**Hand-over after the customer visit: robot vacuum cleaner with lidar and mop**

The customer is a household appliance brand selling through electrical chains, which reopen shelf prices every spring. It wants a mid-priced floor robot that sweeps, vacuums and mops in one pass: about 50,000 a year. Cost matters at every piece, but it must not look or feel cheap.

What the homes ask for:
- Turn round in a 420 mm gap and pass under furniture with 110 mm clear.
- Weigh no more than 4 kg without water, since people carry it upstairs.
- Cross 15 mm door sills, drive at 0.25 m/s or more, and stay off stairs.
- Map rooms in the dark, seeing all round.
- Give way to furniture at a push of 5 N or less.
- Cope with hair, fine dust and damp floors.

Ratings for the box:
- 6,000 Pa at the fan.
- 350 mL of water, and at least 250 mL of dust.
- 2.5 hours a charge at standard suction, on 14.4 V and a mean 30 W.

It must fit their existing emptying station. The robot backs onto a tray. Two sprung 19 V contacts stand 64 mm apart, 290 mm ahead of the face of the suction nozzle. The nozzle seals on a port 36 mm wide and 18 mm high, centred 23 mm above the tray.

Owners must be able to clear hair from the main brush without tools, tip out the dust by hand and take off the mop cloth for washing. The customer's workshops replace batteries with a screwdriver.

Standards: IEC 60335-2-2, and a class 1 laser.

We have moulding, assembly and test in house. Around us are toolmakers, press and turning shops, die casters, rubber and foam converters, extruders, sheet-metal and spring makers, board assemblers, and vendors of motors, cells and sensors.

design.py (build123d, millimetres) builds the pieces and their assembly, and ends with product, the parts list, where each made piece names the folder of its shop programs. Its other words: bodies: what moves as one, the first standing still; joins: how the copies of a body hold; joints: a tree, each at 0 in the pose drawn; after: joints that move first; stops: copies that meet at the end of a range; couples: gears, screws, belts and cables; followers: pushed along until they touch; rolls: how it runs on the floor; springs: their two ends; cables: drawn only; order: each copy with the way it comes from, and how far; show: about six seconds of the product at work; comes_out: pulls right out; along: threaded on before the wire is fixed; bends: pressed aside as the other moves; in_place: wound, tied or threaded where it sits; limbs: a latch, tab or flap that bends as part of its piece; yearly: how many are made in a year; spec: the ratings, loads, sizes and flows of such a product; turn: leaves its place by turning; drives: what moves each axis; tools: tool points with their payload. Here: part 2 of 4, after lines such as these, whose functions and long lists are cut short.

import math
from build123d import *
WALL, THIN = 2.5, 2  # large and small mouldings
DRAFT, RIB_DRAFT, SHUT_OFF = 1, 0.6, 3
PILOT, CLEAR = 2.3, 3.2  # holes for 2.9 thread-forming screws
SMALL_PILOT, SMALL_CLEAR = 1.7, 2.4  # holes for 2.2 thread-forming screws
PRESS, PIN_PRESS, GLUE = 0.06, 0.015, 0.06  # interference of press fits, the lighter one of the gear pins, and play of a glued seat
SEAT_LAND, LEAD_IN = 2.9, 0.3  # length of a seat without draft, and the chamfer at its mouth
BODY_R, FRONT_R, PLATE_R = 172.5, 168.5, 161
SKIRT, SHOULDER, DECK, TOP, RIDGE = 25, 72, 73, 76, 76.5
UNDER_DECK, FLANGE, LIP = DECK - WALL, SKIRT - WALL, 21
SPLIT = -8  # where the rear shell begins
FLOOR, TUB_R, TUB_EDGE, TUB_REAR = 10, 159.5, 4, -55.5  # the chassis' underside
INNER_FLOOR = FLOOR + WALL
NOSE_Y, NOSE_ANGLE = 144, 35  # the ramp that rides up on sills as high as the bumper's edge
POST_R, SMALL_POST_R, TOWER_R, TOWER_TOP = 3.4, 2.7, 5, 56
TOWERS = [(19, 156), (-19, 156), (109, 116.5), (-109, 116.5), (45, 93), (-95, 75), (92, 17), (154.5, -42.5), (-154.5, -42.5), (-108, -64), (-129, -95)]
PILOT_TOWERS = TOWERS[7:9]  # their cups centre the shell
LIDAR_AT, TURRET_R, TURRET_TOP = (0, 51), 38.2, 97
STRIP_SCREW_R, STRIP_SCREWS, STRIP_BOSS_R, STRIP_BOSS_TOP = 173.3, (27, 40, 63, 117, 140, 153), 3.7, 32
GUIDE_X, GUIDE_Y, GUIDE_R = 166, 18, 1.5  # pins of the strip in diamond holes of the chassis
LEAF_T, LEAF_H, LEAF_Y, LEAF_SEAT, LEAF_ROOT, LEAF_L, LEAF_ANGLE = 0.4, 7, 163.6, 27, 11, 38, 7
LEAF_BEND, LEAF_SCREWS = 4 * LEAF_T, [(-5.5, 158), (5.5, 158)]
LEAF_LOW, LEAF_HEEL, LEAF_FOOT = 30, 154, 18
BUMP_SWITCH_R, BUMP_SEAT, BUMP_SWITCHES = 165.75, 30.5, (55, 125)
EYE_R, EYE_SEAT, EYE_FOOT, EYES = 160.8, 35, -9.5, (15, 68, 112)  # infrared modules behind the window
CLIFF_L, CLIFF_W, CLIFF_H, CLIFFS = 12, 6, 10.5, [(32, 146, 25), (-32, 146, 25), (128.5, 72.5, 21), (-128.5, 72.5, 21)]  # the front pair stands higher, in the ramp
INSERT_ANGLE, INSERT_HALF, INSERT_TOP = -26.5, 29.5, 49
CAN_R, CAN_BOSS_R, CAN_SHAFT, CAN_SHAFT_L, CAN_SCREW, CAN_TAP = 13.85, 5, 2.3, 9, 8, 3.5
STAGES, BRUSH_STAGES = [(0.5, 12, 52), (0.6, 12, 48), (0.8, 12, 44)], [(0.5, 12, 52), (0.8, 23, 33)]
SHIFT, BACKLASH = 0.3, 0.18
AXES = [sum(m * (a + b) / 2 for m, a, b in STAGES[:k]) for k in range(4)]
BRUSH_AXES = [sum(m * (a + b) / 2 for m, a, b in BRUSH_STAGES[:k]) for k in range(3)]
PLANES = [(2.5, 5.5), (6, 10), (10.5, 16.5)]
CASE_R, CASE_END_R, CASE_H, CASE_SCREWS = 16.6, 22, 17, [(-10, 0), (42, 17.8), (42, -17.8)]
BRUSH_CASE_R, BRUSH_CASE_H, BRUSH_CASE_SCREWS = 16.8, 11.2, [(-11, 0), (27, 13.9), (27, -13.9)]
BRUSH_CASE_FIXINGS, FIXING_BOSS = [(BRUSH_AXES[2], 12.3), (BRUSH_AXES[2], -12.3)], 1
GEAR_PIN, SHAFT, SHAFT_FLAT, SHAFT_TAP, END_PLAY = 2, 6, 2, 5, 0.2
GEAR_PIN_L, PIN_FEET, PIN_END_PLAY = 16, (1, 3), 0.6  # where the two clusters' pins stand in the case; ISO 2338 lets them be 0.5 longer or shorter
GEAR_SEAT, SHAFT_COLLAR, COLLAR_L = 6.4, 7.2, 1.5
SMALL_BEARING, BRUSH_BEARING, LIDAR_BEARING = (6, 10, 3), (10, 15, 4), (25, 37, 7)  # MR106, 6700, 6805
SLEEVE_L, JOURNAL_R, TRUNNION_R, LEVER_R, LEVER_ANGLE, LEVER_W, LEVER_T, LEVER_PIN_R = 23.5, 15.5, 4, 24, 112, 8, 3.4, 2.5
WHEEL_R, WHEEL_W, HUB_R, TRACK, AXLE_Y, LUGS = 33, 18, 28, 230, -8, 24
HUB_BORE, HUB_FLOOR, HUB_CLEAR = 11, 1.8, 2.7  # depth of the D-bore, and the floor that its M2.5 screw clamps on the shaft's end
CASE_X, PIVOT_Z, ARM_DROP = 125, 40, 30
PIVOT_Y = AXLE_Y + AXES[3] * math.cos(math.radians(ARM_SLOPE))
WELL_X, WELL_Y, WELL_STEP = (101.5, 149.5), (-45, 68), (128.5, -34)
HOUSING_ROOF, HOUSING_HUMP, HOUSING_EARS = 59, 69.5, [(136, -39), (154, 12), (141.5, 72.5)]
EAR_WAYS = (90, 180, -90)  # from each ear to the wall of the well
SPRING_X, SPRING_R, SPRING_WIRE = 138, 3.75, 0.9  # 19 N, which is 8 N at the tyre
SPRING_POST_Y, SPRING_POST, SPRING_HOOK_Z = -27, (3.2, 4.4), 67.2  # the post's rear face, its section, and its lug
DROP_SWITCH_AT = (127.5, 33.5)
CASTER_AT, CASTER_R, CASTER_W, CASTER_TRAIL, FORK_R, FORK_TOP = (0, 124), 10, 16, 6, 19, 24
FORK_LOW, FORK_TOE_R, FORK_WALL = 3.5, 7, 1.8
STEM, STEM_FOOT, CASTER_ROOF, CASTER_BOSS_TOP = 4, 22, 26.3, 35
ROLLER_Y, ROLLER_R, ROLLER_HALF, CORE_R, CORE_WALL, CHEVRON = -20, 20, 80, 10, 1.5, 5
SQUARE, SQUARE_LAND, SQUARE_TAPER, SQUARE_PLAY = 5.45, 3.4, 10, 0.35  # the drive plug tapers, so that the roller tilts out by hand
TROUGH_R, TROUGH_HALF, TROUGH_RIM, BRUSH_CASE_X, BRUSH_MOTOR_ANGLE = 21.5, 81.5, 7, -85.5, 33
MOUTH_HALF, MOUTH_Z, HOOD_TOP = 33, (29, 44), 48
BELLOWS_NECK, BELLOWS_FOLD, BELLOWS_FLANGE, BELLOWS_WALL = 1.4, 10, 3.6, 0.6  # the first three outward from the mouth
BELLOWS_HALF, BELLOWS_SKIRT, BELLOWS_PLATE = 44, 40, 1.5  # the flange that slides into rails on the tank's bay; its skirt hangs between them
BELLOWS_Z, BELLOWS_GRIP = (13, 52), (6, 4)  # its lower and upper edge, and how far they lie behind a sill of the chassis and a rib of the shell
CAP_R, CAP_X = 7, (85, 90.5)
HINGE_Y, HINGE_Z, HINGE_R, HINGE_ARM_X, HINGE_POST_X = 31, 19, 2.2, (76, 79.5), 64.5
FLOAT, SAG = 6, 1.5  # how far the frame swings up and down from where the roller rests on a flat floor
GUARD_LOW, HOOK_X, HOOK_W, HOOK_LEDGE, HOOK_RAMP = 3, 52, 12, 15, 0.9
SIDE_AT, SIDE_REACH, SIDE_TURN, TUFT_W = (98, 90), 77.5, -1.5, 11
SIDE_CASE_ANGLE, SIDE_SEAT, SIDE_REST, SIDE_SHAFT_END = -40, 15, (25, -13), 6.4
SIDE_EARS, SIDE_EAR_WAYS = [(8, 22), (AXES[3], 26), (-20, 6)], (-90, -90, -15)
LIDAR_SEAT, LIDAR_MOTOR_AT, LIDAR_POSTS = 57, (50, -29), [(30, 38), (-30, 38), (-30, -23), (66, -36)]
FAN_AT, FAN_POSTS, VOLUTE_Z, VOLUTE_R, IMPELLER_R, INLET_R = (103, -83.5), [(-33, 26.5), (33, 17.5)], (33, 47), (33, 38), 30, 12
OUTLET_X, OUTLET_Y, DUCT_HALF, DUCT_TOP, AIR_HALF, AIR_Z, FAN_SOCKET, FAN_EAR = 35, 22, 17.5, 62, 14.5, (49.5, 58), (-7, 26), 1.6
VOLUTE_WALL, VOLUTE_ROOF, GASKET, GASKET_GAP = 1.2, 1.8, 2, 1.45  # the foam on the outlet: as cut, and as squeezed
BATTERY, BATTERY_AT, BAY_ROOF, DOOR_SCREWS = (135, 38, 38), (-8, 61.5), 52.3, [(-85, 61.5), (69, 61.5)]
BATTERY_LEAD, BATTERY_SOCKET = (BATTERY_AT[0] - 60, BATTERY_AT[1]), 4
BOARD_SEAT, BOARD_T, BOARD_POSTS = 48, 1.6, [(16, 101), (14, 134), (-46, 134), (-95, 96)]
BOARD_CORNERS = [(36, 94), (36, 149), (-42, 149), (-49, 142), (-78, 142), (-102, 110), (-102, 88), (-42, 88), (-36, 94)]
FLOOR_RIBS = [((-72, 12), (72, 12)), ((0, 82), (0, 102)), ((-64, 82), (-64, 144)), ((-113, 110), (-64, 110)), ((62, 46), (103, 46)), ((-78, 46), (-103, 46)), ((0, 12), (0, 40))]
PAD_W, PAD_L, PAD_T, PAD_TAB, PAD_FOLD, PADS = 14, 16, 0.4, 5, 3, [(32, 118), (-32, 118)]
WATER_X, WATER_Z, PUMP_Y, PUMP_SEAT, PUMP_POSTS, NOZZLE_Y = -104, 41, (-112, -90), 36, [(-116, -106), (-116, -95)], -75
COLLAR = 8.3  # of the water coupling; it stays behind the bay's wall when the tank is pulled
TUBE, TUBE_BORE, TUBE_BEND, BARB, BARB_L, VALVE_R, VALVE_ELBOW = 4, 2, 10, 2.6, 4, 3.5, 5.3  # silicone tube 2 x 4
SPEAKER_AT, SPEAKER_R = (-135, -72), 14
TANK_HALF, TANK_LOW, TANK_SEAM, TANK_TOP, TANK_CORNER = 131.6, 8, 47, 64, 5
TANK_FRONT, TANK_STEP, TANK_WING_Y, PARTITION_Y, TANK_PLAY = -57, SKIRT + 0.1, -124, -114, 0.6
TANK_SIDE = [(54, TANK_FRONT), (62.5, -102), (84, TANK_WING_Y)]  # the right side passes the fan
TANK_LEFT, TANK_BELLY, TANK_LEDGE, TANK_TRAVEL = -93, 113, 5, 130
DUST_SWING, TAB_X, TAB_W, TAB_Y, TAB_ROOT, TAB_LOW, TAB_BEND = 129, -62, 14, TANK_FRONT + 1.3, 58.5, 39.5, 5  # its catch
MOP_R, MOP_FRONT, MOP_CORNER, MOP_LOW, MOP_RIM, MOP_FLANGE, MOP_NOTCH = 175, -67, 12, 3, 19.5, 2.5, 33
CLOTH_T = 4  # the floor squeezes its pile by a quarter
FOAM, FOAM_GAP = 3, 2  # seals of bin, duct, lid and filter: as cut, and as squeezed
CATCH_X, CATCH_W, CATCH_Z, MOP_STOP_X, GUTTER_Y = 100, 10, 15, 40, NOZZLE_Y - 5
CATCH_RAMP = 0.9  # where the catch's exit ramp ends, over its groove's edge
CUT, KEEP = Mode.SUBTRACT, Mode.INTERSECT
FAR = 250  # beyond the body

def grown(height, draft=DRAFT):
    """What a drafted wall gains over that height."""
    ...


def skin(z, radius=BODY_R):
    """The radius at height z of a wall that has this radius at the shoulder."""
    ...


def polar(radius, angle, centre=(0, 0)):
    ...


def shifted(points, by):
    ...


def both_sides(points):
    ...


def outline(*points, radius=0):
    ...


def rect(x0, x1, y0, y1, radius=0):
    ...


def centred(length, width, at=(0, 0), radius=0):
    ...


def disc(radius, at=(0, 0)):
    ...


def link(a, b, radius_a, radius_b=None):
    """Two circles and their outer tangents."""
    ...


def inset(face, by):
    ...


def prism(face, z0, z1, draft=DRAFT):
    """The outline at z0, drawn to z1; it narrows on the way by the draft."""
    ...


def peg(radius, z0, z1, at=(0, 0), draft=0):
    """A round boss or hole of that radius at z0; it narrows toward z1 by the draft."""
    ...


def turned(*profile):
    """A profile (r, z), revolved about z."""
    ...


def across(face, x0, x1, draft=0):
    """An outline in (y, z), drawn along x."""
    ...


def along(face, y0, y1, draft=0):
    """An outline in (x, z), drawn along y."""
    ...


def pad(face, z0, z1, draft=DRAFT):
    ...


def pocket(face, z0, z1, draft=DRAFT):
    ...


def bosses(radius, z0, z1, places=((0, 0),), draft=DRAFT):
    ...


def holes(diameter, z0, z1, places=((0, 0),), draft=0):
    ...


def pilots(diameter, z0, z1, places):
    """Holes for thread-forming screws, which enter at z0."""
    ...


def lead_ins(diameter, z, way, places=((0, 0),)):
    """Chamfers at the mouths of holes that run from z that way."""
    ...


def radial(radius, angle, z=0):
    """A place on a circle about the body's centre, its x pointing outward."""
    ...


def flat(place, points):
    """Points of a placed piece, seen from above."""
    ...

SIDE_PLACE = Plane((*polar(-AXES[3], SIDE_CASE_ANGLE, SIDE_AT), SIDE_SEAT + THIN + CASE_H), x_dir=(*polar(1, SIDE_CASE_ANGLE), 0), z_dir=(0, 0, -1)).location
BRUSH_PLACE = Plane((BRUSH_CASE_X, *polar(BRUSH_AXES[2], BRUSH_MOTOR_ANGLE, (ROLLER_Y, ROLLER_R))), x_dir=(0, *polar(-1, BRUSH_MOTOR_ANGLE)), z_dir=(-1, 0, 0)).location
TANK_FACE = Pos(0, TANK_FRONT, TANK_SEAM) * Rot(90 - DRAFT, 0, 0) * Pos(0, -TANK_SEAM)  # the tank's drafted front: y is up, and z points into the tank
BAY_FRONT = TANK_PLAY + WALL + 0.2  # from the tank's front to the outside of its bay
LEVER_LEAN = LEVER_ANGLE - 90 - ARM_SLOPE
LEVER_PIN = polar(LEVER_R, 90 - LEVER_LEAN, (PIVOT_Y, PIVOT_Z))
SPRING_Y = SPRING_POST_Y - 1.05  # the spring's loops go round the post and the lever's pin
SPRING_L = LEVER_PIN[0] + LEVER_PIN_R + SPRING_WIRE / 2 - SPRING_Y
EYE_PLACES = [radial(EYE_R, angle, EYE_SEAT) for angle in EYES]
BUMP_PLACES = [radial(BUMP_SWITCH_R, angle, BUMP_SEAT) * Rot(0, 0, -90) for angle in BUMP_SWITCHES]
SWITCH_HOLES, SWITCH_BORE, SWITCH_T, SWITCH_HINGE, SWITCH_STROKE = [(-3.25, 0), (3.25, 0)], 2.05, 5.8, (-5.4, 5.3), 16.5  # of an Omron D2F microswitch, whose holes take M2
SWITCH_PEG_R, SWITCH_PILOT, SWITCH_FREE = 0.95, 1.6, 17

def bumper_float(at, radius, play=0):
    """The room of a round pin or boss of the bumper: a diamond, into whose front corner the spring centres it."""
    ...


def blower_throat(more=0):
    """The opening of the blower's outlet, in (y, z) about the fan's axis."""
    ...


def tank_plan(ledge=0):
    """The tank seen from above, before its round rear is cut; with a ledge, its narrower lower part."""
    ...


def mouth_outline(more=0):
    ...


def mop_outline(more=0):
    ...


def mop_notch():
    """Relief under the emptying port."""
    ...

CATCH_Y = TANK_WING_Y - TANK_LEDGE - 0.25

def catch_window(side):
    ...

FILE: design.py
def make_mop_plate():
    floor, belly, drips = MOP_LOW + THIN, TANK_BELLY - TANK_LEDGE, [(x, NOZZLE_Y - 1) for x in range(-90, 91, 30)]
    nose = CATCH_Z + CATCH_RAMP  # a lead-in above it, and under it a 35 degree ramp that lets go when the plate is pulled down
    catch = outline((CATCH_Y, floor), (CATCH_Y + 1.6, floor), (CATCH_Y + 1.3, nose + 2.9), (CATCH_Y + 0.2, nose + 2.9), (CATCH_Y - 1, nose + 0.5), (CATCH_Y - 1, nose), (CATCH_Y - 0.1, nose - 1.3))
    with BuildPart() as rim:
        pad(mop_outline(), MOP_LOW, floor)
        pad(mop_outline(-MOP_FLANGE), floor, MOP_RIM, RIB_DRAFT)
        pocket(mop_outline(-MOP_FLANGE - 1.8), MOP_RIM, floor, RIB_DRAFT)
        add([prism(rect(side * 120, side * FAR, -103, -99), MOP_RIM, MOP_RIM - 4) for side in (1, -1)], mode=CUT)
        pocket(centred(2 * belly + 0.8, 2 * FAR), MOP_RIM, TANK_LOW)  # low where it passes under the tank
    with BuildPart() as ribs:
        pad(centred(2 * FAR, 1.2, (0, GUTTER_Y)), floor, TANK_LOW)  # rear wall of the gutter
        add([prism(rect(x - 0.6, x + 0.6, -FAR, GUTTER_Y), floor, TANK_LOW) for x in (-75, -40, 40, 75)])
        add([prism(rect(side * 122, side * FAR, -106, -104.4), floor, MOP_RIM - 2, RIB_DRAFT) for side in (1, -1)])
        add(prism(mop_outline(-MOP_FLANGE - 1), MOP_LOW, MOP_RIM, 0), mode=KEEP)
    with BuildPart() as plate:
        add(rim.part)
        add(ribs.part)
        add(prism(mop_notch(), MOP_LOW, floor, 0), mode=CUT)
        bosses(1.9, floor, floor + 1.2, drips)  # weirs: the gutter fills from end to end before any hole drips
        holes(1.6, MOP_LOW, floor + 1.2, drips)
        for side in (1, -1):
            pocket(catch_window(side), MOP_LOW, floor, 0)
            add(across(catch, -FAR, FAR) & prism(centred(CATCH_W, 20, (side * CATCH_X, CATCH_Y)), floor, MOP_RIM, SHUT_OFF))
    return plate.part


def make_mop_cloth():
    with BuildPart() as cloth:
        pad(mop_outline(-0.5), 0, CLOTH_T, 0)  # as cut; the squeeze of its pile is drawn into the plate
        pocket(mop_notch(), 0, CLOTH_T, 0)
    return cloth.part


def make_water_coupling():
    with BuildPart() as coupling:
        add(turned((1.75, 0), (4, 0), (4, COLLAR - 1.8), (6, COLLAR - 1.8), (6, COLLAR), (4, COLLAR), (4, 11), (2.8, 11), (1.75, 9.5)))
    return coupling.part


# The chassis and what it carries
def well_outline(side):
    (x0, x1), (y0, y1), (step_x, step_y) = WELL_X, WELL_Y, WELL_STEP
    return outline(*((side * x, y) for x, y in [(x0, y0), (step_x, y0), (step_x, step_y), (x1, step_y), (x1, y1), (x0, y1)]))


def arm_seats(side):
    """Bores of the wheel arm's pivot, half in the chassis and half in the wheel housing."""
    pivot = (PIVOT_Y, PIVOT_Z)
    return [across(disc(JOURNAL_R + 0.15, pivot), side * (WELL_X[0] - 1), side * (WELL_X[0] + 5)), across(disc(TRUNNION_R + 0.15, pivot), side * (WELL_X[1] - 5), side * (WELL_X[1] + 1))]


def battery_outline(more):
    return centred(BATTERY[0] + 2 * more, BATTERY[1] + 2 * more, BATTERY_AT, 2 + more)


def chassis_posts():
    """(places, top, small screw) of the posts, which are cored from below."""
    return [(both_sides(HOUSING_EARS), PIVOT_Z, False), (shifted(LIDAR_POSTS, LIDAR_AT), LIDAR_SEAT, False), (BOARD_POSTS, BOARD_SEAT, False),
            (shifted(FAN_POSTS, FAN_AT), VOLUTE_Z[1] - FAN_EAR, False), (both_sides([(HINGE_POST_X, HINGE_Y)]), HINGE_Z, False),
            (flat(SIDE_PLACE, SIDE_EARS), SIDE_SEAT, True), (PUMP_POSTS, PUMP_SEAT, True), (LEAF_SCREWS, LEAF_SEAT, True),
            ([flat(place, [(0, EYE_FOOT)])[0] for place in EYE_PLACES], EYE_SEAT, True)]


def bin_seal_seat():
    return TANK_FACE * prism(mouth_outline(FOAM + 0.7), -FOAM_GAP, 0, 0)


def door_ears(more=0):
    return [link((x + way * 20, y), (x, y), 16 + more, 4.3 + more) for (x, y), way in zip(DOOR_SCREWS, (1, -1))]


def tub(wall=0):
    """The sunk part of the chassis, which begins with a ramp and ends ahead of the mop."""
    radius, low, edge = TUB_R - wall, FLOOR + wall, TUB_EDGE - 0.6 * wall
    toe = (NOSE_Y - grown(wall, NOSE_ANGLE / 2), low)
    ramp = across(outline(toe, (FAR, low), polar(FAR / 2, NOSE_ANGLE, toe)), -FAR, FAR)
    return (turned((0, low), (radius - edge, low), (radius, low + edge), (radius + 0.3, SKIRT + 1), (0, SKIRT + 1)) & prism(rect(-FAR, FAR, TUB_REAR + wall, FAR), SKIRT + 1, 0)) - ramp


def housing_keys(side, play=0, past=0):
    """Wedges under the wheel housing's rim, which centre it in notches of the well: one beside each bore, and one at the front."""
    wedge = lambda at: outline(*shifted([(-3 - play, 0), (3 + play, 0), (2 + play, -2.8 - play), (-2 - play, -2.8 - play)], (at, PIVOT_Z)))
    (x0, x1), front = WELL_X, WELL_Y[1]
    return [across(wedge(PIVOT_Y - JOURNAL_R - 6), side * (x0 - past), side * (x0 + THIN + past)), across(wedge(PIVOT_Y - TRUNNION_R - 6), side * (x1 - THIN - past), side * (x1 + past)),
            along(wedge(side * (x0 + 12)), front - THIN - past, front + past)]


def bellows_plate(more=0):
    ear, skirt, knee = BELLOWS_HALF + more, BELLOWS_SKIRT + more, MOUTH_Z[0] - BELLOWS_FLANGE
    side = [(skirt, BELLOWS_Z[0]), (skirt, knee), (ear, knee), (ear, BELLOWS_Z[1] + more)]
    return outline(*side, *((-x, z) for x, z in side[::-1]))


def make_chassis():
    front_r, rear_r = skin(SKIRT, FRONT_R), skin(SKIRT)
    bay = inset(tank_plan(), -TANK_PLAY)
    with BuildPart() as bay_walls:
        pad(inset(bay, TANK_PLAY - BAY_FRONT), SKIRT - 1, TANK_TOP - 2, RIB_DRAFT)
        pocket(inset(bay, -0.3), TANK_TOP - 2, SKIRT - 2, RIB_DRAFT)
        add(prism(rect(-TANK_BELLY, TANK_BELLY, TANK_WING_Y - 5, 0), SKIRT - 1, TANK_TOP), mode=KEEP)
        add(across(centred(2 * DUCT_HALF + 5, 30, (FAN_AT[1], VOLUTE_Z[1] + 14)), 50, 80), mode=CUT)  # for the fan duct
        add(along(link((WATER_X, WATER_Z), (WATER_X, TOP), 4.3, 5), TANK_WING_Y + 8, TANK_WING_Y - 1), mode=CUT)  # for the water coupling
        pocket(centred(TAB_W + 4, 10, (TAB_X, TANK_FRONT)), TANK_TOP, TAB_LOW - 2)  # for the dust door's catch
    with BuildPart() as chassis:
        bosses(rear_r, SKIRT, FLOOR)
        pocket(rect(-FAR, FAR, SPLIT, FAR) - disc(front_r), 0, SKIRT, 0)
        add([prism(bumper_float(polar(STRIP_SCREW_R, angle), STRIP_BOSS_R, 0.5), 0, SKIRT, 0) for angle in STRIP_SCREWS], mode=CUT)  # these notches stop the bumper
        guides = both_sides([(GUIDE_X, GUIDE_Y)])
        add([prism(bumper_float(at, GUIDE_R + THIN), FLANGE, SKIRT, 0) for at in guides])
        add(tub(WALL), mode=CUT)

        # Wheel wells, battery bay, caster well and sensor pockets
        for side in (1, -1):
            pad(well_outline(side), FLOOR, PIVOT_Z, RIB_DRAFT)
            add(prism(inset(well_outline(side), WALL - 0.3), PIVOT_Z, INNER_FLOOR, RIB_DRAFT) & (tub(WALL) + peg(FAR, SKIRT, TOP)), mode=CUT)
            add(prism(inset(well_outline(side), WALL), FLOOR, INNER_FLOOR + 0.5, 0) & prism(rect(-FAR, FAR, -FAR, PIVOT_Y - 4), 0, SKIRT, 0), mode=CUT)
            add(arm_seats(side) + housing_keys(side, 0.05, 1), mode=CUT)
        add([prism(face, FLOOR, FLOOR + 2 * THIN + 0.3) for face in (battery_outline(6.2), *door_ears(2.6))])
        pad(battery_outline(4), FLOOR, BAY_ROOF + THIN)
        bosses(6.4, FLOOR, FLOOR + 6.4, DOOR_SCREWS)
        bosses(SMALL_POST_R, FLOOR, FLOOR + 11.5, DOOR_SCREWS)
        bosses(FORK_R + 1.5 + WALL, FLOOR, CASTER_ROOF + WALL, [CASTER_AT])
        bosses(STEM / 2 + WALL, CASTER_ROOF, CASTER_BOSS_TOP, [CASTER_AT])
        add([prism(centred(CLIFF_L + 3.4, CLIFF_W + 3.6, (x, y), 1), FLOOR, top) for x, y, top in CLIFFS])
        add(bay_walls.part)
        face_y, sill = TANK_FRONT + BAY_FRONT + BELLOWS_PLATE, BELLOWS_Z[0] + BELLOWS_GRIP[0]
        for side in (1, -1):  # rails and sill of the bellows' flange
            pad(rect(side * (BELLOWS_HALF - 3), side * (BELLOWS_HALF + THIN), TANK_FRONT + THIN, face_y + 1.7), FLOOR, MOUTH_Z[1], RIB_DRAFT)
        pad(rect(-BELLOWS_HALF, BELLOWS_HALF, TANK_FRONT + THIN, face_y + 1.7), FLOOR, sill, RIB_DRAFT)
        pocket(centred(2 * BELLOWS_SKIRT, 2, (0, face_y - 0.2)), sill, sill - 1.5, 30)  # lead-in
        add(Pos(0, TANK_FRONT) * Rot(0, 0, 180) * Rot(90, 0, 0) * on_bay(prism(bellows_plate(0.2), 0, BELLOWS_PLATE - 0.1, 0)), mode=CUT)
        add([prism(link(*ends, 0.8), FLOOR, INNER_FLOOR + 6, RIB_DRAFT) for ends in FLOOR_RIBS])

        # Posts, towers, saddles and ribs
        for places, top, small in chassis_posts():
            bosses((SMALL_POST_R + 0.2 if small else POST_R) + grown(top - FLOOR, RIB_DRAFT), FLOOR, top, places, RIB_DRAFT)
        bosses(TOWER_R + grown(TOWER_TOP - FLOOR, RIB_DRAFT), FLOOR, TOWER_TOP, TOWERS, RIB_DRAFT)
        bosses(TOWER_R, TOWER_TOP, TOWER_TOP + THIN, PILOT_TOWERS, RIB_DRAFT)
        holes(2 * POST_R + 1.2, TOWER_TOP + THIN, TOWER_TOP, PILOT_TOWERS, 15)
        ties = [(at, way, PIVOT_Z) for at, way in zip(HOUSING_EARS, EAR_WAYS)] + [(shifted(LIDAR_POSTS, LIDAR_AT)[0], -90, BAY_ROOF)]
        for at, way, top in ties:  # from posts to the walls beside them
            tie = prism(rect(0, 5.8, -2.7, 2.7).rotate(Axis.Z, way).translate(at), FLOOR, top, RIB_DRAFT)
            add([tie, tie.mirror(Plane.YZ)])
        for side in (1, -1):
            pad(rect(side * (HINGE_ARM_X[0] - 3.4), side * (HINGE_ARM_X[0] - 0.4), HINGE_Y - 5, HINGE_Y + 5), FLOOR, HINGE_Z)
            pad(centred(6, 2, (side * sum(HINGE_ARM_X) / 2, 12)), FLOOR, HINGE_Z - 3 - grown(HINGE_Y - 11, SAG))  # lower stop of the brush frame
        add(across(disc(HINGE_R + 0.15, (HINGE_Y, HINGE_Z)), HINGE_ARM_X[0] - 4, HINGE_ARM_X[0]), mode=CUT)
        add(across(disc(HINGE_R + 0.15, (HINGE_Y, HINGE_Z)), 4 - HINGE_ARM_X[0], -HINGE_ARM_X[0]), mode=CUT)
        switch_pegs, switch_screws = zip(*(flat(place, SWITCH_HOLES) for place in BUMP_PLACES))
        bosses(2.4, SKIRT, BUMP_SEAT, switch_pegs + switch_screws)
        bosses(SWITCH_PEG_R, BUMP_SEAT, BUMP_SEAT + 2.5, switch_pegs)
        pilots(SWITCH_PILOT, BUMP_SEAT, FLANGE, switch_screws)
        add(peg(SPEAKER_R + 1.6, SKIRT, SKIRT + 2.5, SPEAKER_AT) - peg(SPEAKER_R + 0.2, SKIRT, SKIRT + 2.5, SPEAKER_AT))
        with Locations(*(radial(rear_r - WALL - 2.7, INSERT_ANGLE + angle) for angle in (-7.5, 10))):
            pad(centred(2, 3.5), SKIRT, SKIRT + 2.5)  # behind the flank insert
        bosses(1.42, SKIRT, SKIRT + BARB_L, [(WATER_X, NOZZLE_Y)], RIB_DRAFT)  # barb of the feed tube
        pad(centred(8, 1.8, flat(SIDE_PLACE, [SIDE_REST])[0]), FLOOR, SIDE_SEAT)  # under the far side of the side drive

        # The underside
        with BuildPart(mode=Mode.PRIVATE) as air:
            bosses(FAR, 0, FLANGE, draft=0)
            add(tub(), mode=CUT)
            add((peg(FAR, LIP, SKIRT) - peg(rear_r - WALL, LIP, SKIRT)) & prism(rect(-FAR, FAR, -111, SPLIT), LIP, SKIRT, 0), mode=CUT)  # the black edge
            holes(3.4, FLANGE, LIP - 1, [(WATER_X, NOZZLE_Y)], DRAFT)
        add(air.part, mode=CUT)
        pocket(inset(tank_plan(TANK_LEDGE), -0.2), SKIRT + 0.05, FLANGE - 1, 0)
        pocket(rect(BRUSH_CASE_X - 15.7, CAP_X[1] + 4, TUB_REAR + 5.2, 9, 2), FLOOR, INNER_FLOOR + 0.1, 0)
        add([along(mouth_outline(0.5), TANK_FRONT, TANK_FRONT + 6), bin_seal_seat()], mode=CUT)
        pocket(battery_outline(4), FLOOR, FLOOR + THIN, 0)
        pocket(battery_outline(2), FLOOR, BAY_ROOF)
        add([prism(ear, FLOOR, FLOOR + THIN, 0) for ear in door_ears(0.3)], mode=CUT)
        holes(8.8, FLOOR, FLOOR + 4.2, DOOR_SCREWS)
        pilots(SMALL_PILOT, FLOOR + 4.2, FLOOR + 10.2, DOOR_SCREWS)
        pocket(centred(16, 9, BATTERY_LEAD, 2), BAY_ROOF, BAY_ROOF + THIN, 0)  # the pack's plug passes here
        holes(2 * FORK_R + 3, FLOOR, CASTER_ROOF, [CASTER_AT], DRAFT)
        holes(STEM + 0.2, CASTER_ROOF, CASTER_BOSS_TOP, [CASTER_AT])
        add([prism(centred(CLIFF_L, CLIFF_W, (x, y)), top, FLOOR) for x, y, top in CLIFFS], mode=CUT)
        holes(SHAFT + 5, FLOOR, INNER_FLOOR, [SIDE_AT])
        add([prism(centred(PAD_TAB + 0.4, 1.4, (x, y + way * (PAD_L / 2 + 0.3))), FLOOR, INNER_FLOOR, 0) for x, y in PADS for way in (1, -1)], mode=CUT)
        add([prism(bumper_float(at, GUIDE_R + 0.1), FLANGE, SKIRT, 0) for at in guides], mode=CUT)
        holes(2.6, FLANGE, SKIRT, [SPEAKER_AT] + [polar(r, 360 * k / n, SPEAKER_AT) for r, n in ((4.7, 6), (9.4, 10)) for k in range(n)])
        holes(1, LIP - 1, SKIRT + BARB_L, [(WATER_X, NOZZLE_Y)])
        holes(2 * TOWER_R - 3.2 + 2 * grown(TOWER_TOP - FLOOR, RIB_DRAFT), FLOOR, TOWER_TOP - THIN, TOWERS, RIB_DRAFT)
        holes(CLEAR, TOWER_TOP - THIN, TOWER_TOP, TOWERS)
        for places, top, small in chassis_posts():
            grip = max(top - (6 if small else 8), FLOOR)
            pilots(SMALL_PILOT if small else PILOT, top, grip if grip > FLOOR + 2 else FLOOR, places)
            if grip > FLOOR + 2:
                holes((2.8 if small else 3.7) + 2 * grown(grip - FLOOR, RIB_DRAFT), FLOOR, grip, places, RIB_DRAFT)
    return chassis.part


def make_battery_door():
    with BuildPart() as door:
        pad(battery_outline(3.5), FLOOR + THIN, FLOOR)
        add([prism(ear, FLOOR + THIN, FLOOR) for ear in door_ears()])
        bosses(4.1, FLOOR + THIN, FLOOR + 4.2, DOOR_SCREWS)
        holes(5, FLOOR, FLOOR + 2.2, DOOR_SCREWS)
        holes(SMALL_CLEAR, FLOOR, FLOOR + 4.2, DOOR_SCREWS)
    return door.part


def make_battery_pad():
    with BuildPart() as foam:
        pad(centred(20, 30, radius=2), 0, 3, 0)
    return foam.part


def charging_pad(folded):
    """The plate lies under the floor, which is at z = 0; its two tabs pass through, and are folded over inside."""
    half, t, tab = PAD_L / 2, PAD_T, PAD_FOLD
    tip = [(half - tab, WALL), (half - tab, WALL + t), (half + t, WALL + t)] if folded else [(half, WALL + tab + t), (half + t, WALL + tab + t)]
    right = [(half, 0), (half, WALL), *tip, (half + t, -t)]
    with BuildSketch() as profile:
        add(outline(*right, *((-y, z) for y, z in right[::-1])))
        bends = [v for v in profile.vertices() if abs(v.X) > half - 0.1 and (folded or v.Y < 1)]
        fillet([v for v in bends if abs(v.X) > half + t / 2], 2 * t)
        fillet([v for v in profile.vertices() if abs(abs(v.X) - half) < 0.01 and (abs(v.Y) < 0.01 or folded and abs(v.Y - WALL) < 0.01)], t)
    with BuildPart() as contact:
        add(across(profile.face(), -PAD_TAB / 2, PAD_TAB / 2))
        pad(centred(PAD_W, PAD_L - 3, radius=1.5), -t, 0, 0)
    return contact.part


def make_charging_pad():
    return charging_pad(True)

def make_bumper_spring():
    """A double leaf that stands across the nose, on a foot bent back from its lower edge."""
    low, back, heel = LEAF_LOW, LEAF_Y - LEAF_T, LEAF_HEEL
    tip = polar(LEAF_L, LEAF_ANGLE, (LEAF_ROOT, LEAF_Y))
    front = [(LEAF_ROOT, LEAF_Y), tip]
    rear = [polar(LEAF_T, LEAF_ANGLE - 90, tip), (LEAF_ROOT + grown(LEAF_T, LEAF_ANGLE / 2), back)]
    with BuildSketch() as foot:
        add(outline((heel, LEAF_SEAT), (LEAF_Y, LEAF_SEAT), (LEAF_Y, low), (back, low), (back, LEAF_SEAT + LEAF_T), (heel, LEAF_SEAT + LEAF_T)))
        fillet(foot.vertices().sort_by_distance((LEAF_Y, LEAF_SEAT, 0))[0], LEAF_BEND + LEAF_T)
        fillet(foot.vertices().sort_by_distance((back, LEAF_SEAT + LEAF_T, 0))[0], LEAF_BEND)
    with BuildPart() as spring:
        pad(outline(*front, *rear, *((-x, y) for x, y in (front + rear)[::-1])), low, low + LEAF_H, 0)
        add(across(foot.face(), -LEAF_FOOT / 2, LEAF_FOOT / 2))
        holes(SMALL_CLEAR, LEAF_SEAT, LEAF_SEAT + LEAF_T, LEAF_SCREWS)
    return spring.part


def make_main_board():
    with BuildPart() as board:
        pad(outline(*BOARD_CORNERS, radius=2), 0, BOARD_T, 0)
        holes(CLEAR, 0, BOARD_T, BOARD_POSTS)
    return board.part


# The caster, about its swivel
def make_caster_fork():
    """A bowl, whose cone lifts the nose until the roller meets the sill; it is cored from above ahead of the roller, and from below round it."""
    axle, bulkhead = (-CASTER_TRAIL, CASTER_R), CASTER_R - CASTER_TRAIL + 1.3
    bowl = lambda wall: turned((0, FORK_LOW + wall), (FORK_TOE_R - 0.3 * wall, FORK_LOW + wall), (FORK_R - 0.2 - wall, FLOOR + 0.5 + 0.6 * wall), (FORK_R - wall, FORK_TOP), (0, FORK_TOP))
    with BuildPart() as under:
        bosses(FORK_R - FORK_WALL, FORK_LOW, STEM_FOOT, draft=RIB_DRAFT)
        add(prism(rect(-FAR, FAR, -FAR, bulkhead), FORK_LOW, STEM_FOOT, RIB_DRAFT), mode=KEEP)
        add([prism(centred(2.9, 2 * FAR, (side * (CASTER_W / 2 + 1.6), 0)), STEM_FOOT, 0, RIB_DRAFT) for side in (1, -1)], mode=CUT)  # the cheeks
    with BuildPart() as fork:
        add(bowl(0))
        add(bowl(FORK_WALL) & prism(rect(-FAR, FAR, bulkhead + FORK_WALL - 0.2, FAR), FORK_TOP, 0, RIB_DRAFT), mode=CUT)
        add(under.part, mode=CUT)
        bosses(STEM, FORK_TOP, CASTER_ROOF - 0.02)
        holes(STEM - PRESS, STEM_FOOT, CASTER_ROOF)
        add(across(disc((3 - PRESS) / 2, axle), -CASTER_W / 2 - 4, CASTER_W / 2 + 4), mode=CUT)
        add(across(link(axle, (-CASTER_TRAIL, 0), 1.7, 2.2), CASTER_W / 2 + 4, FORK_R), mode=CUT)  # way in for the axle
    return fork.part


def make_caster_roller():
    half = CASTER_W / 2
    with BuildPart() as roller:
        with BuildSketch(Plane.XZ):
            with BuildLine():
                ThreePointArc((CASTER_R - 1.5, -half + 0.5), (CASTER_R, 0), (CASTER_R - 1.5, half - 0.5))
                side = [(CASTER_R - 1.5, half - 0.5), (CASTER_R - 3, half - 0.5), (CASTER_R - 3.2, 1), (3.7, 1), (3.5, half), (1.6, half)]
                Polyline(*side, *((r, -z) for r, z in side[::-1]))
            make_face()
        revolve(axis=Axis.Z)
    return roller.part


STEM_GROOVE, CLIP_GROOVE = CASTER_BOSS_TOP + 0.3 - STEM_FOOT, (3.2, 0.65)  # for a DIN 6799 clip 3.2
STEM_PROFILE = [(0, -1.3), (3.2, -1.3), (3.5, -1), (3.5, 0), (STEM / 2, 0), (STEM / 2, STEM_GROOVE + 2.2), (STEM / 2 - 0.4, STEM_GROOVE + 2.6), (0, STEM_GROOVE + 2.6)]


def make_caster_stem():
    r, groove = STEM / 2, STEM_GROOVE
    with BuildPart() as stem:
        add(turned(*STEM_PROFILE))  # the knurl under its head isn't drawn
        add(peg(r + 1, groove, groove + CLIP_GROOVE[1]) - peg(CLIP_GROOVE[0] / 2, groove, groove + CLIP_GROOVE[1]), mode=CUT)
    return stem.part


# The fan's duct and seals, about the fan's axis
DUCT_MOUTH_ANGLE = math.degrees(math.atan2(TANK_SIDE[1][0] - TANK_SIDE[0][0], TANK_SIDE[0][1] - TANK_SIDE[1][1]))
DUCT_MOUTH_X = TANK_SIDE[0][0] + grown(TANK_FRONT - FAN_AT[1], DUCT_MOUTH_ANGLE) - FAN_AT[0]
DUCT_MOUTH = Pos(DUCT_MOUTH_X, 0) * Rot(0, 0, DUCT_MOUTH_ANGLE) * Pos(FOAM_GAP - grown(TANK_TOP - THIN), 0) * Rot(0, DRAFT, 0)  # parallel to the dust door's drafted wall


def make_fan_duct():
    low, reach = VOLUTE_Z[1], DUCT_MOUTH_X - 4.5
    with BuildPart() as tunnel:
        add(across(rect(THIN - DUCT_HALF, DUCT_HALF - THIN, low + THIN - 0.3, DUCT_TOP - THIN + 0.3), reach, DUCT_HALF, RIB_DRAFT))
        add(prism(link((2 * reach, 0), (0, 0), DUCT_HALF - THIN + 0.5), low, DUCT_TOP), mode=KEEP)
    with BuildPart() as duct:
        pad(link((2 * reach, 0), (0, 0), DUCT_HALF + 0.5), low, DUCT_TOP)
        for at in FAN_POSTS:
            pad(link((at[0] * 0.4, 0), at, 8, 4.2), low, low + THIN)
        add(DUCT_MOUTH * prism(rect(-FAR, 0, -FAR, FAR), 0, TOP, 0), mode=CUT)
        add(tunnel.part, mode=CUT)
        holes(2 * INLET_R + 1, low, low + THIN + 1)
        holes(CLEAR, low, low + THIN, FAN_POSTS)
    return duct.part


def make_duct_seal():
    with BuildPart() as seal:
        pad(centred(2 * DUCT_HALF + 2.5, DUCT_TOP - VOLUTE_Z[1] + 1, radius=2), 0, FOAM, 0)
        pocket(centred(2 * AIR_HALF + 1, AIR_Z[1] - AIR_Z[0] + 1, radius=2), 0, FOAM, 0)
    return seal.part


def foam_ring(outer, inner, thickness):
    with BuildPart() as ring:
        with BuildSketch():
            Circle(outer)
            Circle(inner, mode=CUT)
        extrude(amount=thickness)
    return ring.part


def make_inlet_seal():
    return foam_ring(INLET_R + 5, INLET_R + 1.5, 1.5)


def make_fan_pad():
    return foam_ring(20, 12, 2)


def make_felt_washer():
    return foam_ring(7, SHAFT / 2 + 0.1, 0.5)


def make_exhaust_foam():
    """A gasket round the blower's outlet."""
    with BuildPart() as foam:
        pad(blower_throat(GASKET), 0, GASKET, 0)
        pocket(blower_throat(), 0, GASKET, 0)
    return foam.part


# Gears: a pinion has a tooth on +x and a wheel a gap on -x, so a train meshes as drawn
def gear(stage, wheel):
    module, teeth = stage[0], stage[2 if wheel else 1]
    shift = 0 if stage[1] >= 17 else -SHIFT if wheel else SHIFT
    angle, pitch = math.radians(20), module * teeth / 2
    base, root, tip = pitch * math.cos(angle), pitch + module * (shift - 1.3), pitch + module * (shift + 0.95)
    involute = lambda r: math.tan(a := math.acos(min(base / r, 1))) - a
    half = lambda r: math.degrees((math.pi / 2 + 2 * shift * math.tan(angle) - BACKLASH / 2) / teeth + involute(pitch) - involute(r))
    start = max(base, root)
    radii = [start + (tip - start) * k / 3 for k in range(4)]
    edges = []
    for k in range(teeth):
        middle = 360 * k / teeth + wheel * (180 + 180 / teeth)
        rising, falling = ([polar(r, middle + way * half(r)) for r in radii] for way in (-1, 1))
        heel, toe, next_heel = (polar(root, middle + t) for t in (-half(root), half(root), 360 / teeth - half(root)))
        edges += [Edge.make_spline(rising), Edge.make_line(rising[-1], falling[-1]), Edge.make_spline(falling[::-1]), Edge.make_line(toe, next_heel)]
        if root < base:
            edges += [Edge.make_line(heel, rising[0]), Edge.make_line(falling[0], toe)]
    return Face(Wire(edges))


def d_outline(less=0):
    """Section of a 6 mm D-shaft."""
    return (disc((SHAFT - less) / 2) & rect(-SHAFT, SHAFT_FLAT - less / 2, -SHAFT, SHAFT)).face()


def make_motor_pinion():
    with BuildPart() as pinion:
        pad(gear(STAGES[0], False), PLANES[0][0] - 0.2, CAN_SHAFT_L + 1, 0)
        holes(CAN_SHAFT - PRESS, 0, CAN_SHAFT_L)  # the end of the bore stops it on the shaft
        lead_ins(CAN_SHAFT - PRESS, PLANES[0][0] - 0.2, 1)
        holes(1.2, 0, CAN_SHAFT_L + 1)
    return pinion.part


def cluster(wheel, pinion, low, middle, high):
    with BuildPart() as gears:
        pad(gear(wheel, True), low, middle, 0)
        rim, hub = wheel[0] * (wheel[2] / 2 - 4.5), pinion[0] * (pinion[1] / 2 + 2)
        if rim > hub + 2:
            add(peg(rim, low, middle - THIN) - peg(3.2, low, middle), mode=CUT)  # cored to a web
        pad(gear(pinion, False), middle, high, 0)
        if pinion[1] > 17:
            add(peg(hub - 4.6, high, low + THIN, draft=DRAFT) - peg(2.8, low, high + 1, draft=DRAFT), mode=CUT)
        holes(GEAR_PIN + 0.15, low, high)
    return gears.part


def make_first_cluster():
    return cluster(STAGES[0], STAGES[1], *PLANES[0], PLANES[1][1] + 0.2)


def make_second_cluster():
    return cluster(STAGES[1], STAGES[2], *PLANES[1], PLANES[2][1] + 0.2)


def make_brush_cluster():
    return cluster(*BRUSH_STAGES, *PLANES[0], PLANES[1][1] + 0.4)


SHAFT_SHOULDER = 1 + SMALL_BEARING[2]


def make_output_gear():
    low, high = PLANES[2]
    inner, outer = SHAFT_SHOULDER + COLLAR_L, CASE_H - END_PLAY  # from the shaft's collar to the cover's bearing
    with BuildPart() as wheel:
        pad(gear(STAGES[2], True), low, high, 0)
        holes(28, low, low + 1.7)
        holes(28, high, high - 1.7)
        add(turned((0, inner), (4.1, inner), (4.9, inner + 0.8), (5.1, low + 3), (5, high), (4.1, outer), (0, outer)))
        holes(GEAR_SEAT - PRESS, 0, CASE_H)
        holes(GEAR_SEAT + 0.4, inner, low - 1, draft=DRAFT)  # leads the shaft in; the knurl grips above it
        lead_ins(GEAR_SEAT - PRESS, low - 1.1, 1)
    return wheel.part


def shaft_profile(start, end, stock=0):
    """Journals for both bearings, with stock for grinding, and between them the collar and the gear's seat."""
    r, collar = SHAFT / 2 + 0.003 + stock, SHAFT_SHOULDER + COLLAR_L  # k5
    return [(0, start), (r - 0.4, start), (r, start + 0.4), (r, SHAFT_SHOULDER), (SHAFT_COLLAR / 2, SHAFT_SHOULDER), (SHAFT_COLLAR / 2, collar),
            (GEAR_SEAT / 2, collar), (GEAR_SEAT / 2, CASE_H), (r, CASE_H), (r, end - 0.4), (r - 0.4, end), (0, end)]


def output_shaft(start, end, tip, root):
    """The flat runs from the tapped tip to the root, and so lies under no bearing."""
    with BuildPart() as shaft:
        add(turned(*shaft_profile(start, end)))  # the knurl on the gear's seat isn't drawn
        pocket(rect(SHAFT_FLAT, SHAFT, -SHAFT, SHAFT), tip, root, 0)
        holes(2.5, tip, tip + math.copysign(SHAFT_TAP, root - tip))
        holes(2.05, tip, tip + math.copysign(SHAFT_TAP + 0.9, root - tip))
    return shaft.part


HUB_FACE = (TRACK + WHEEL_W) / 2 - CASE_X
WHEEL_TIP, SIDE_TIP = HUB_FACE - HUB_BORE, SIDE_PLACE.position.Z - SIDE_SHAFT_END
WHEEL_SHAFT, SIDE_SHAFT = (WHEEL_TIP, CASE_H + SMALL_BEARING[2], WHEEL_TIP, 0), (1, SIDE_TIP, SIDE_TIP, CASE_H + SMALL_BEARING[2] + 1)


def make_wheel_shaft():
    return output_shaft(*WHEEL_SHAFT)


def make_side_shaft():
    return output_shaft(*SIDE_SHAFT)


def make_brush_gear():
    low, high = PLANES[1]
    journal, socket = (BRUSH_BEARING[0] + PRESS / 2) / 2, SQUARE + SQUARE_PLAY
    with BuildPart() as wheel:
        pad(gear(BRUSH_STAGES[1], True), low, high, 0)
        holes(19, high, high - 1.7)
        add(turned((0, -4.3), (journal - 0.4, -4.3), (journal, -3.9), (journal, 1.5), (5.6, 1.5), (5.8, low), (5.8, high), (4.6, high + 0.2), (4.5, BRUSH_CASE_H + THIN - 0.3), (0, BRUSH_CASE_H + THIN - 0.3)))
        holes(6.2, BRUSH_CASE_H + THIN, 4.5, draft=DRAFT)
        pocket(centred(socket, socket, radius=0.5), -4.3, 2.8, RIB_DRAFT)  # socket of the roller
        pocket(centred(socket + 2 * LEAD_IN, socket + 2 * LEAD_IN, radius=0.5 + LEAD_IN), -4.3, -4.3 + 1.2 * LEAD_IN, 45)
    return wheel.part


# Gear cases
def case_outline(less=0):
    return link((0, 0), (AXES[3], 0), CASE_R - less, CASE_END_R - less)


def brush_case_outline(less=0):
    return link((0, 0), (BRUSH_AXES[2], 0), BRUSH_CASE_R - less)


def case_tray(shape, height, screws):
    """Floor, wall, screw bosses, and the face of a 360 or 385 motor."""
    pad(shape(), height, 0)
    pocket(shape(THIN), height, THIN)
    bosses(2.45, THIN - 1, height, screws, RIB_DRAFT)
    pilots(SMALL_PILOT, height, 3, screws)
    holes(2 * CAN_BOSS_R + 0.1, 0, THIN)
    holes(2.8, 0, THIN, [(0, CAN_SCREW), (0, -CAN_SCREW)])


def case_lid(shape, height, screws):
    """Plate, and the lip that laps into the case."""
    add(prism(shape(THIN + 0.1), height, height - 0.9, 0) - prism(shape(THIN + 1.2), height, height - 0.9, 0))
    holes(5.4, height - 1, height, screws)
    pad(shape(), height, height + THIN)
    bosses(2.45, height, height + THIN, screws)
    holes(SMALL_CLEAR, height, height + THIN, screws)


def make_gear_case():
    first, second, output = [[(x, 0)] for x in AXES[1:]]
    with BuildPart() as case:
        case_tray(case_outline, CASE_H, CASE_SCREWS)
        add(turned((CAN_R + 0.1, 0), (CASE_R - 0.35, 0), (CASE_R - 0.6, 2.8 - SLEEVE_L), (JOURNAL_R, 2.8 - SLEEVE_L), (JOURNAL_R - 0.05, -SLEEVE_L), (CAN_R + 0.4, -SLEEVE_L)))  # motor sleeve, and inner pivot
        bosses(2.6, THIN, PLANES[0][0] - 0.1, first)
        bosses(2.6, THIN, PLANES[1][0] - 0.1, second)
        bosses(SMALL_BEARING[1] / 2 + 1.8, THIN, 1 + SMALL_BEARING[2], output)
        holes(GEAR_PIN - PIN_PRESS, PIN_FEET[0], PLANES[0][0], first)
        holes(GEAR_PIN - PIN_PRESS, PIN_FEET[1], PLANES[1][0], second)
        holes(SMALL_BEARING[1] - PRESS / 2, 1, 1 + SMALL_BEARING[2], output)
        holes(SMALL_BEARING[1] - 1.4, 0, 1, output)
        lead_ins(GEAR_PIN - 0.1, PLANES[0][0] - 0.1, -1, first)
        lead_ins(GEAR_PIN - 0.1, PLANES[1][0] - 0.1, -1, second)
        lead_ins(SMALL_BEARING[1], 1 + SMALL_BEARING[2], -1, output)
    return case.part


def gear_cover():
    first, second, output = [[(x, 0)] for x in AXES[1:]]
    first_end, second_end = [foot + GEAR_PIN_L + PIN_END_PLAY for foot in PIN_FEET]
    with BuildPart() as cover:
        case_lid(case_outline, CASE_H, CASE_SCREWS)
        bosses(2.6, CASE_H, PLANES[1][1] + 0.5, first)
        bosses(2.6, CASE_H + THIN, second_end + 1, second)
        bosses(SMALL_BEARING[1] / 2 + 1.8, CASE_H + THIN, CASE_H + SMALL_BEARING[2] + END_PLAY + 0.9, output)
        holes(GEAR_PIN + 0.2, PLANES[1][1], first_end, first, RIB_DRAFT)  # the pins lie captive between blind holes
        holes(GEAR_PIN + 0.05, CASE_H, second_end, second)
        holes(SMALL_BEARING[1] - PRESS / 2, CASE_H, CASE_H + SMALL_BEARING[2] + END_PLAY, output)
        holes(SMALL_BEARING[1] - 1.2, CASE_H, CASE_H + 5, output, DRAFT)
        lead_ins(GEAR_PIN + 0.2, PLANES[1][1] + 0.5, 1, first)
        lead_ins(GEAR_PIN, CASE_H, 1, second)
        lead_ins(SMALL_BEARING[1], CASE_H, 1, output)
    return cover.part


def make_left_arm_cover():
    tip, face = polar(LEVER_R, LEVER_ANGLE), CASE_H + THIN
    collar = WELL_X[1] - WALL - CASE_X
    with BuildPart() as cover:
        add(gear_cover())
        pad(link((0, 0), tip, LEVER_W / 2), CASE_H, CASE_H + LEVER_T)
        pad(link((0, 0), (AXES[1], 0), 7, 4), face, CASE_H + LEVER_T)  # spreads the trunnion's load
        bosses(LEVER_PIN_R, CASE_H, 5, [tip], RIB_DRAFT)  # takes the spring's hook, and works the drop switch
        bosses(TRUNNION_R + 1.3, face, collar)
        bosses(TRUNNION_R, collar, collar + WALL, draft=0)
        holes(2 * TRUNNION_R - 3, collar + WALL, face, draft=DRAFT)
    return cover.part


def make_right_arm_cover():
    with BuildPart() as cover:
        add(make_left_arm_cover().mirror(Plane.XZ))
    return cover.part


def make_side_drive_cover():
    with BuildPart() as cover:
        add(gear_cover())
        for at, way in zip(SIDE_EARS, SIDE_EAR_WAYS):
            pad(link(polar(6, way, at), at, 3.4), CASE_H, CASE_H + THIN, 0)
        holes(SMALL_CLEAR, CASE_H, CASE_H + THIN, SIDE_EARS)
    return cover.part


def make_brush_case():
    idler, output = [[(x, 0)] for x in BRUSH_AXES[1:]]
    with BuildPart() as case:
        case_tray(brush_case_outline, BRUSH_CASE_H, BRUSH_CASE_SCREWS)
        bosses(2.6, THIN, PLANES[0][0] - 0.1, idler)
        bosses(BRUSH_BEARING[1] / 2 + 1.7, 0, -3.5, output)  # spigot in the brush frame
        holes(GEAR_PIN - PIN_PRESS, 0, PLANES[0][0], idler)
        lead_ins(GEAR_PIN - 0.1, PLANES[0][0] - 0.1, -1, idler)
        holes(BRUSH_BEARING[1] + GLUE, -2.5, THIN, output)
        holes(BRUSH_BEARING[1] + 0.3, THIN, SEAT_LAND - 2.5, output, 3)
        holes(BRUSH_BEARING[1] - 1.7, 0, -3.5, output, DRAFT)
        bosses(3.4, THIN, THIN + FIXING_BOSS, BRUSH_CASE_FIXINGS)
        holes(4.9, 0, FIXING_BOSS, BRUSH_CASE_FIXINGS)
        holes(SMALL_CLEAR, 0, THIN + FIXING_BOSS, BRUSH_CASE_FIXINGS)
    return case.part


def make_brush_case_cover():
    idler, output = [[(x, 0)] for x in BRUSH_AXES[1:]]
    with BuildPart() as cover:
        case_lid(brush_case_outline, BRUSH_CASE_H, BRUSH_CASE_SCREWS)
        bosses(2.6, BRUSH_CASE_H, PLANES[1][1] + 0.7, idler)
        holes(GEAR_PIN + 0.05, PLANES[1][1], BRUSH_CASE_H + 1.2, idler)
        lead_ins(GEAR_PIN, PLANES[1][1] + 0.7, 1, idler)
        holes(9.4, BRUSH_CASE_H, BRUSH_CASE_H + THIN, output)
    return cover.part


# Wheels: z runs inboard from the gear case's side
def rim_outline(radius=HUB_R):
    """The hub's rim, with six keys for the tyre."""
    with BuildSketch() as rim:
        Circle(radius)
        with PolarLocations(radius, 6):
            Rectangle(2, 2.4)
    return rim.face()


def make_wheel_hub():
    web = WHEEL_W - THIN
    with BuildPart() as hub:
        pad(rim_outline(), WHEEL_W, 0, RIB_DRAFT)
        holes(2 * HUB_R - 4, 0, web, draft=DRAFT)  # the dish keeps hair off the bearing
        bosses(5.6, web, 0, draft=RIB_DRAFT)
        with PolarLocations(HUB_R / 2 + 2, 6):
            pad(centred(HUB_R - 6, 1.4), web, 6, RIB_DRAFT)
        pocket(d_outline(-0.24), 0, HUB_BORE, RIB_DRAFT)  # tapers to the shaft's size; the flat carries the torque
        pocket(d_outline(-0.24 - 2 * LEAD_IN), 0, 1.2 * LEAD_IN, 45)
        holes(7, WHEEL_W, HUB_BORE + HUB_FLOOR, draft=DRAFT)
        holes(HUB_CLEAR, HUB_BORE, WHEEL_W)
    return hub.part


def make_tyre():
    with BuildPart() as tyre:
        bosses(WHEEL_R - 1.8, 0, WHEEL_W, draft=0)
        for row in (0, 1):
            with BuildSketch(Plane.XY.offset(row * WHEEL_W / 2)) as lugs:
                with PolarLocations(WHEEL_R - 1, LUGS, row * 180 / LUGS):
                    Rectangle(3, 5.4)
                Circle(WHEEL_R, mode=KEEP)
            extrude(amount=WHEEL_W / 2)
        pocket(rim_outline(HUB_R - 0.75), 0, WHEEL_W, 0)  # stretched onto the hub
    return tyre.part


LEVER_STOP_Y = PIVOT_Y - grown(HOUSING_ROOF - PIVOT_Z, ARM_DROP - LEVER_LEAN) - LEVER_W / 2 / math.cos(math.radians(ARM_DROP - LEVER_LEAN))


def hook_window():
    """Under the spring's hook, for the steel that forms it."""
    return rect(SPRING_X - 2.1, SPRING_X + 2.1, SPRING_POST_Y - 2.8, SPRING_POST_Y)


def make_right_wheel_housing():
    hump, under = rect(WELL_X[0], WELL_STEP[0], WELL_Y[0], 22), HOUSING_ROOF - THIN
    lever_x, rear, front = CASE_X + CASE_H, SPRING_POST_Y, SPRING_POST_Y + SPRING_POST[1]
    with BuildPart() as housing:
        pad(well_outline(1), PIVOT_Z, HOUSING_ROOF)
        pad(hump, PIVOT_Z, HOUSING_HUMP)
        add([prism(link(polar(6, way, at), at, 4), PIVOT_Z, PIVOT_Z + THIN) for at, way in zip(HOUSING_EARS, EAR_WAYS)])
        pocket(inset(well_outline(1), THIN), PIVOT_Z, under)
        pocket(inset(hump, THIN), PIVOT_Z, HOUSING_HUMP - THIN)
        add(arm_seats(1), mode=CUT)
        add(housing_keys(1))
        pad(centred(7, 2, (lever_x - 1.5, AXLE_Y)), under, WHEEL_R + CASE_END_R)  # upper stop of the arm
        pocket(rect(lever_x - 0.8, lever_x + LEVER_T + 0.6, LEVER_STOP_Y, LEVER_PIN[0] + 5), under, HOUSING_ROOF, 0)  # its end is the lower stop
        pocket(rect(CASE_X + 4, lever_x, LEVER_PIN[0] - 4, LEVER_PIN[0] + 4), under, HOUSING_ROOF, 0)
        pocket(hook_window(), under, HOUSING_ROOF, 0)
        add(across(outline((front + 0.1, HOUSING_ROOF), (front - 0.1, SPRING_HOOK_Z + THIN), (rear - 1.6, SPRING_HOOK_Z + THIN), (rear - 1.7, SPRING_HOOK_Z),
                           (rear - 0.1, SPRING_HOOK_Z), (rear, HOUSING_ROOF)), 0, FAR)
            & prism(centred(SPRING_POST[0], 20, (SPRING_X, rear)), HOUSING_ROOF, TOP, RIB_DRAFT))  # hook for the spring
        bosses(SWITCH_PEG_R, HOUSING_ROOF, HOUSING_ROOF + SEAT_LAND, shifted(SWITCH_HOLES, DROP_SWITCH_AT), 0)
        holes(CLEAR, PIVOT_Z, PIVOT_Z + THIN, HOUSING_EARS)
    return housing.part


def make_left_wheel_housing():
    with BuildPart() as housing:
        add(make_right_wheel_housing().mirror(Plane.YZ))
    return housing.part


def make_wheel_spring():
    with BuildPart() as spring:
        add(peg(SPRING_R, 0, SPRING_L) - peg(SPRING_R - SPRING_WIRE, 0, SPRING_L))
        add(along(centred(SPRING_POST[0] + 0.1, SPRING_POST[1] + 0.2, (0, SPRING_POST_Y - SPRING_Y + SPRING_POST[1] / 2)), -FAR, FAR), mode=CUT)  # the eyes of its two loops
        add(across(disc(LEVER_PIN_R, (0, SPRING_L - SPRING_WIRE / 2 - LEVER_PIN_R)), -FAR, FAR), mode=CUT)
    return spring.part


# The main brush
def arch(radius, low=TROUGH_RIM):
    """A round top about the roller's axis, with drafted sides down to the rim; in (y, z)."""
    foot, centre = radius + grown(ROLLER_R - low, 1.5), (ROLLER_Y, ROLLER_R)
    with BuildSketch() as sketch:
        with BuildLine():
            top = ThreePointArc(*(polar(radius, angle, centre) for angle in (1.5, 90, 178.5)))
            Polyline(top @ 1, (ROLLER_Y - foot, low), (ROLLER_Y + foot, low), top @ 0)
        make_face()
    return sketch.face()


TROUGH_REAR, TROUGH_FRONT = (ROLLER_Y + way * (TROUGH_R + THIN + grown(ROLLER_R - TROUGH_RIM, 1.5)) for way in (-1, 1))
ARM_BELLY = [(TROUGH_FRONT - 0.5, TROUGH_RIM), (7.5, HINGE_Z - 3), (HINGE_Y + 2, HINGE_Z - 3)]


def make_brush_frame():
    between = lambda x0, x1: prism(rect(x0, x1, -FAR, FAR), TROUGH_RIM, TOP)
    hood = lambda wall: prism(rect(wall - MOUTH_HALF - 5, MOUTH_HALF + 5 - wall, TROUGH_REAR - 0.1 + wall, ROLLER_Y + 4 - wall), TROUGH_RIM, HOOD_TOP - wall)
    arm = outline(*ARM_BELLY, (HINGE_Y + 3.2, HINGE_Z), (HINGE_Y + 2, HINGE_Z + 3.5), (ROLLER_Y + 15, HINGE_Z + 7), (ROLLER_Y + 15, TROUGH_RIM))
    with BuildPart() as frame:
        add(across(arch(TROUGH_R + THIN), -FAR, FAR) & prism(rect(BRUSH_CASE_X - 0.05, CAP_X[0] - 0.3, -FAR, FAR), TROUGH_RIM, TOP, RIB_DRAFT))
        add(across(arch(CAP_R + 0.15 + THIN), TROUGH_HALF, FAR) & between(0, CAP_X[1] + 2.6))  # pocket of the roller's end cap
        add(hood(0))
        for side in (1, -1):
            add(across(arm, -FAR, FAR) & prism(rect(side * HINGE_ARM_X[0], side * HINGE_ARM_X[1], -FAR, FAR), TROUGH_RIM, TOP, RIB_DRAFT))
            add(across(disc(HINGE_R, (HINGE_Y, HINGE_Z)), side * (HINGE_POST_X + 4), side * (HINGE_ARM_X[0] + 1)))
            pad(rect(side * HOOK_X - HOOK_W / 2, side * HOOK_X + HOOK_W / 2, TROUGH_REAR - 0.9, TROUGH_FRONT + 0.9), TROUGH_RIM, HOOK_LEDGE)  # ledges for the guard's hooks
        add(across(arch(TROUGH_R), -FAR, FAR) & prism(rect(-TROUGH_HALF - 0.4, TROUGH_HALF + 0.4, -FAR, FAR), TROUGH_RIM, TOP, RIB_DRAFT), mode=CUT)
        add(hood(THIN), mode=CUT)
        add(along(mouth_outline(BELLOWS_NECK), TROUGH_REAR - 1, TROUGH_REAR + 4), mode=CUT)
        add(across(arch(CAP_R + 0.15), -FAR, FAR) & between(CAP_X[0] - 0.4, CAP_X[1] + 0.5), mode=CUT)
        add(across(arch(4.6), TROUGH_HALF - 1, CAP_X[0]), mode=CUT)
        with Locations(BRUSH_PLACE):
            holes(BRUSH_BEARING[1] + 3.6, 1, -5, [(BRUSH_AXES[2], 0)])
            bosses(2.3, -1, FIXING_BOSS, BRUSH_CASE_FIXINGS)
            holes(SMALL_PILOT, FIXING_BOSS, -5, BRUSH_CASE_FIXINGS)
    return frame.part


def make_hinge_cap():
    """Its screw is at the origin, and the trunnion lies along +x."""
    end = HINGE_ARM_X[0] - 0.4 - HINGE_POST_X
    with BuildPart() as cap:
        pad(rect(-4, end, -5, 5, 1), 0, THIN)
        add(across(disc(HINGE_R + THIN), 3.2, end + 1) & prism(rect(3.3, end - 0.1, -6, 6), 0, 6))
        add(across(disc(HINGE_R + 0.15), 3.7 + 0.1, end + 1), mode=CUT)
        holes(CLEAR, 0, THIN)
    return cap.part


def guard_hook(face, way):
    """Profile in (y, z) of a hook that stands outside that face of the brush frame; it has a lead-in, and a ramp that lets go under a pull."""
    nose = HOOK_LEDGE + HOOK_RAMP
    points = [(1, GUARD_LOW + THIN), (2.6, GUARD_LOW + THIN), (2.2, nose + 2.6), (1.2, nose + 2.6), (0.1, nose + 0.3), (0.1, nose), (0.9, nose - 1)]
    return outline(*((face + way * y, z) for y, z in points))


def guard_window(side, face, way):
    return rect(side * HOOK_X - HOOK_W / 2, side * HOOK_X + HOOK_W / 2, face - way * 2.4, face + way)
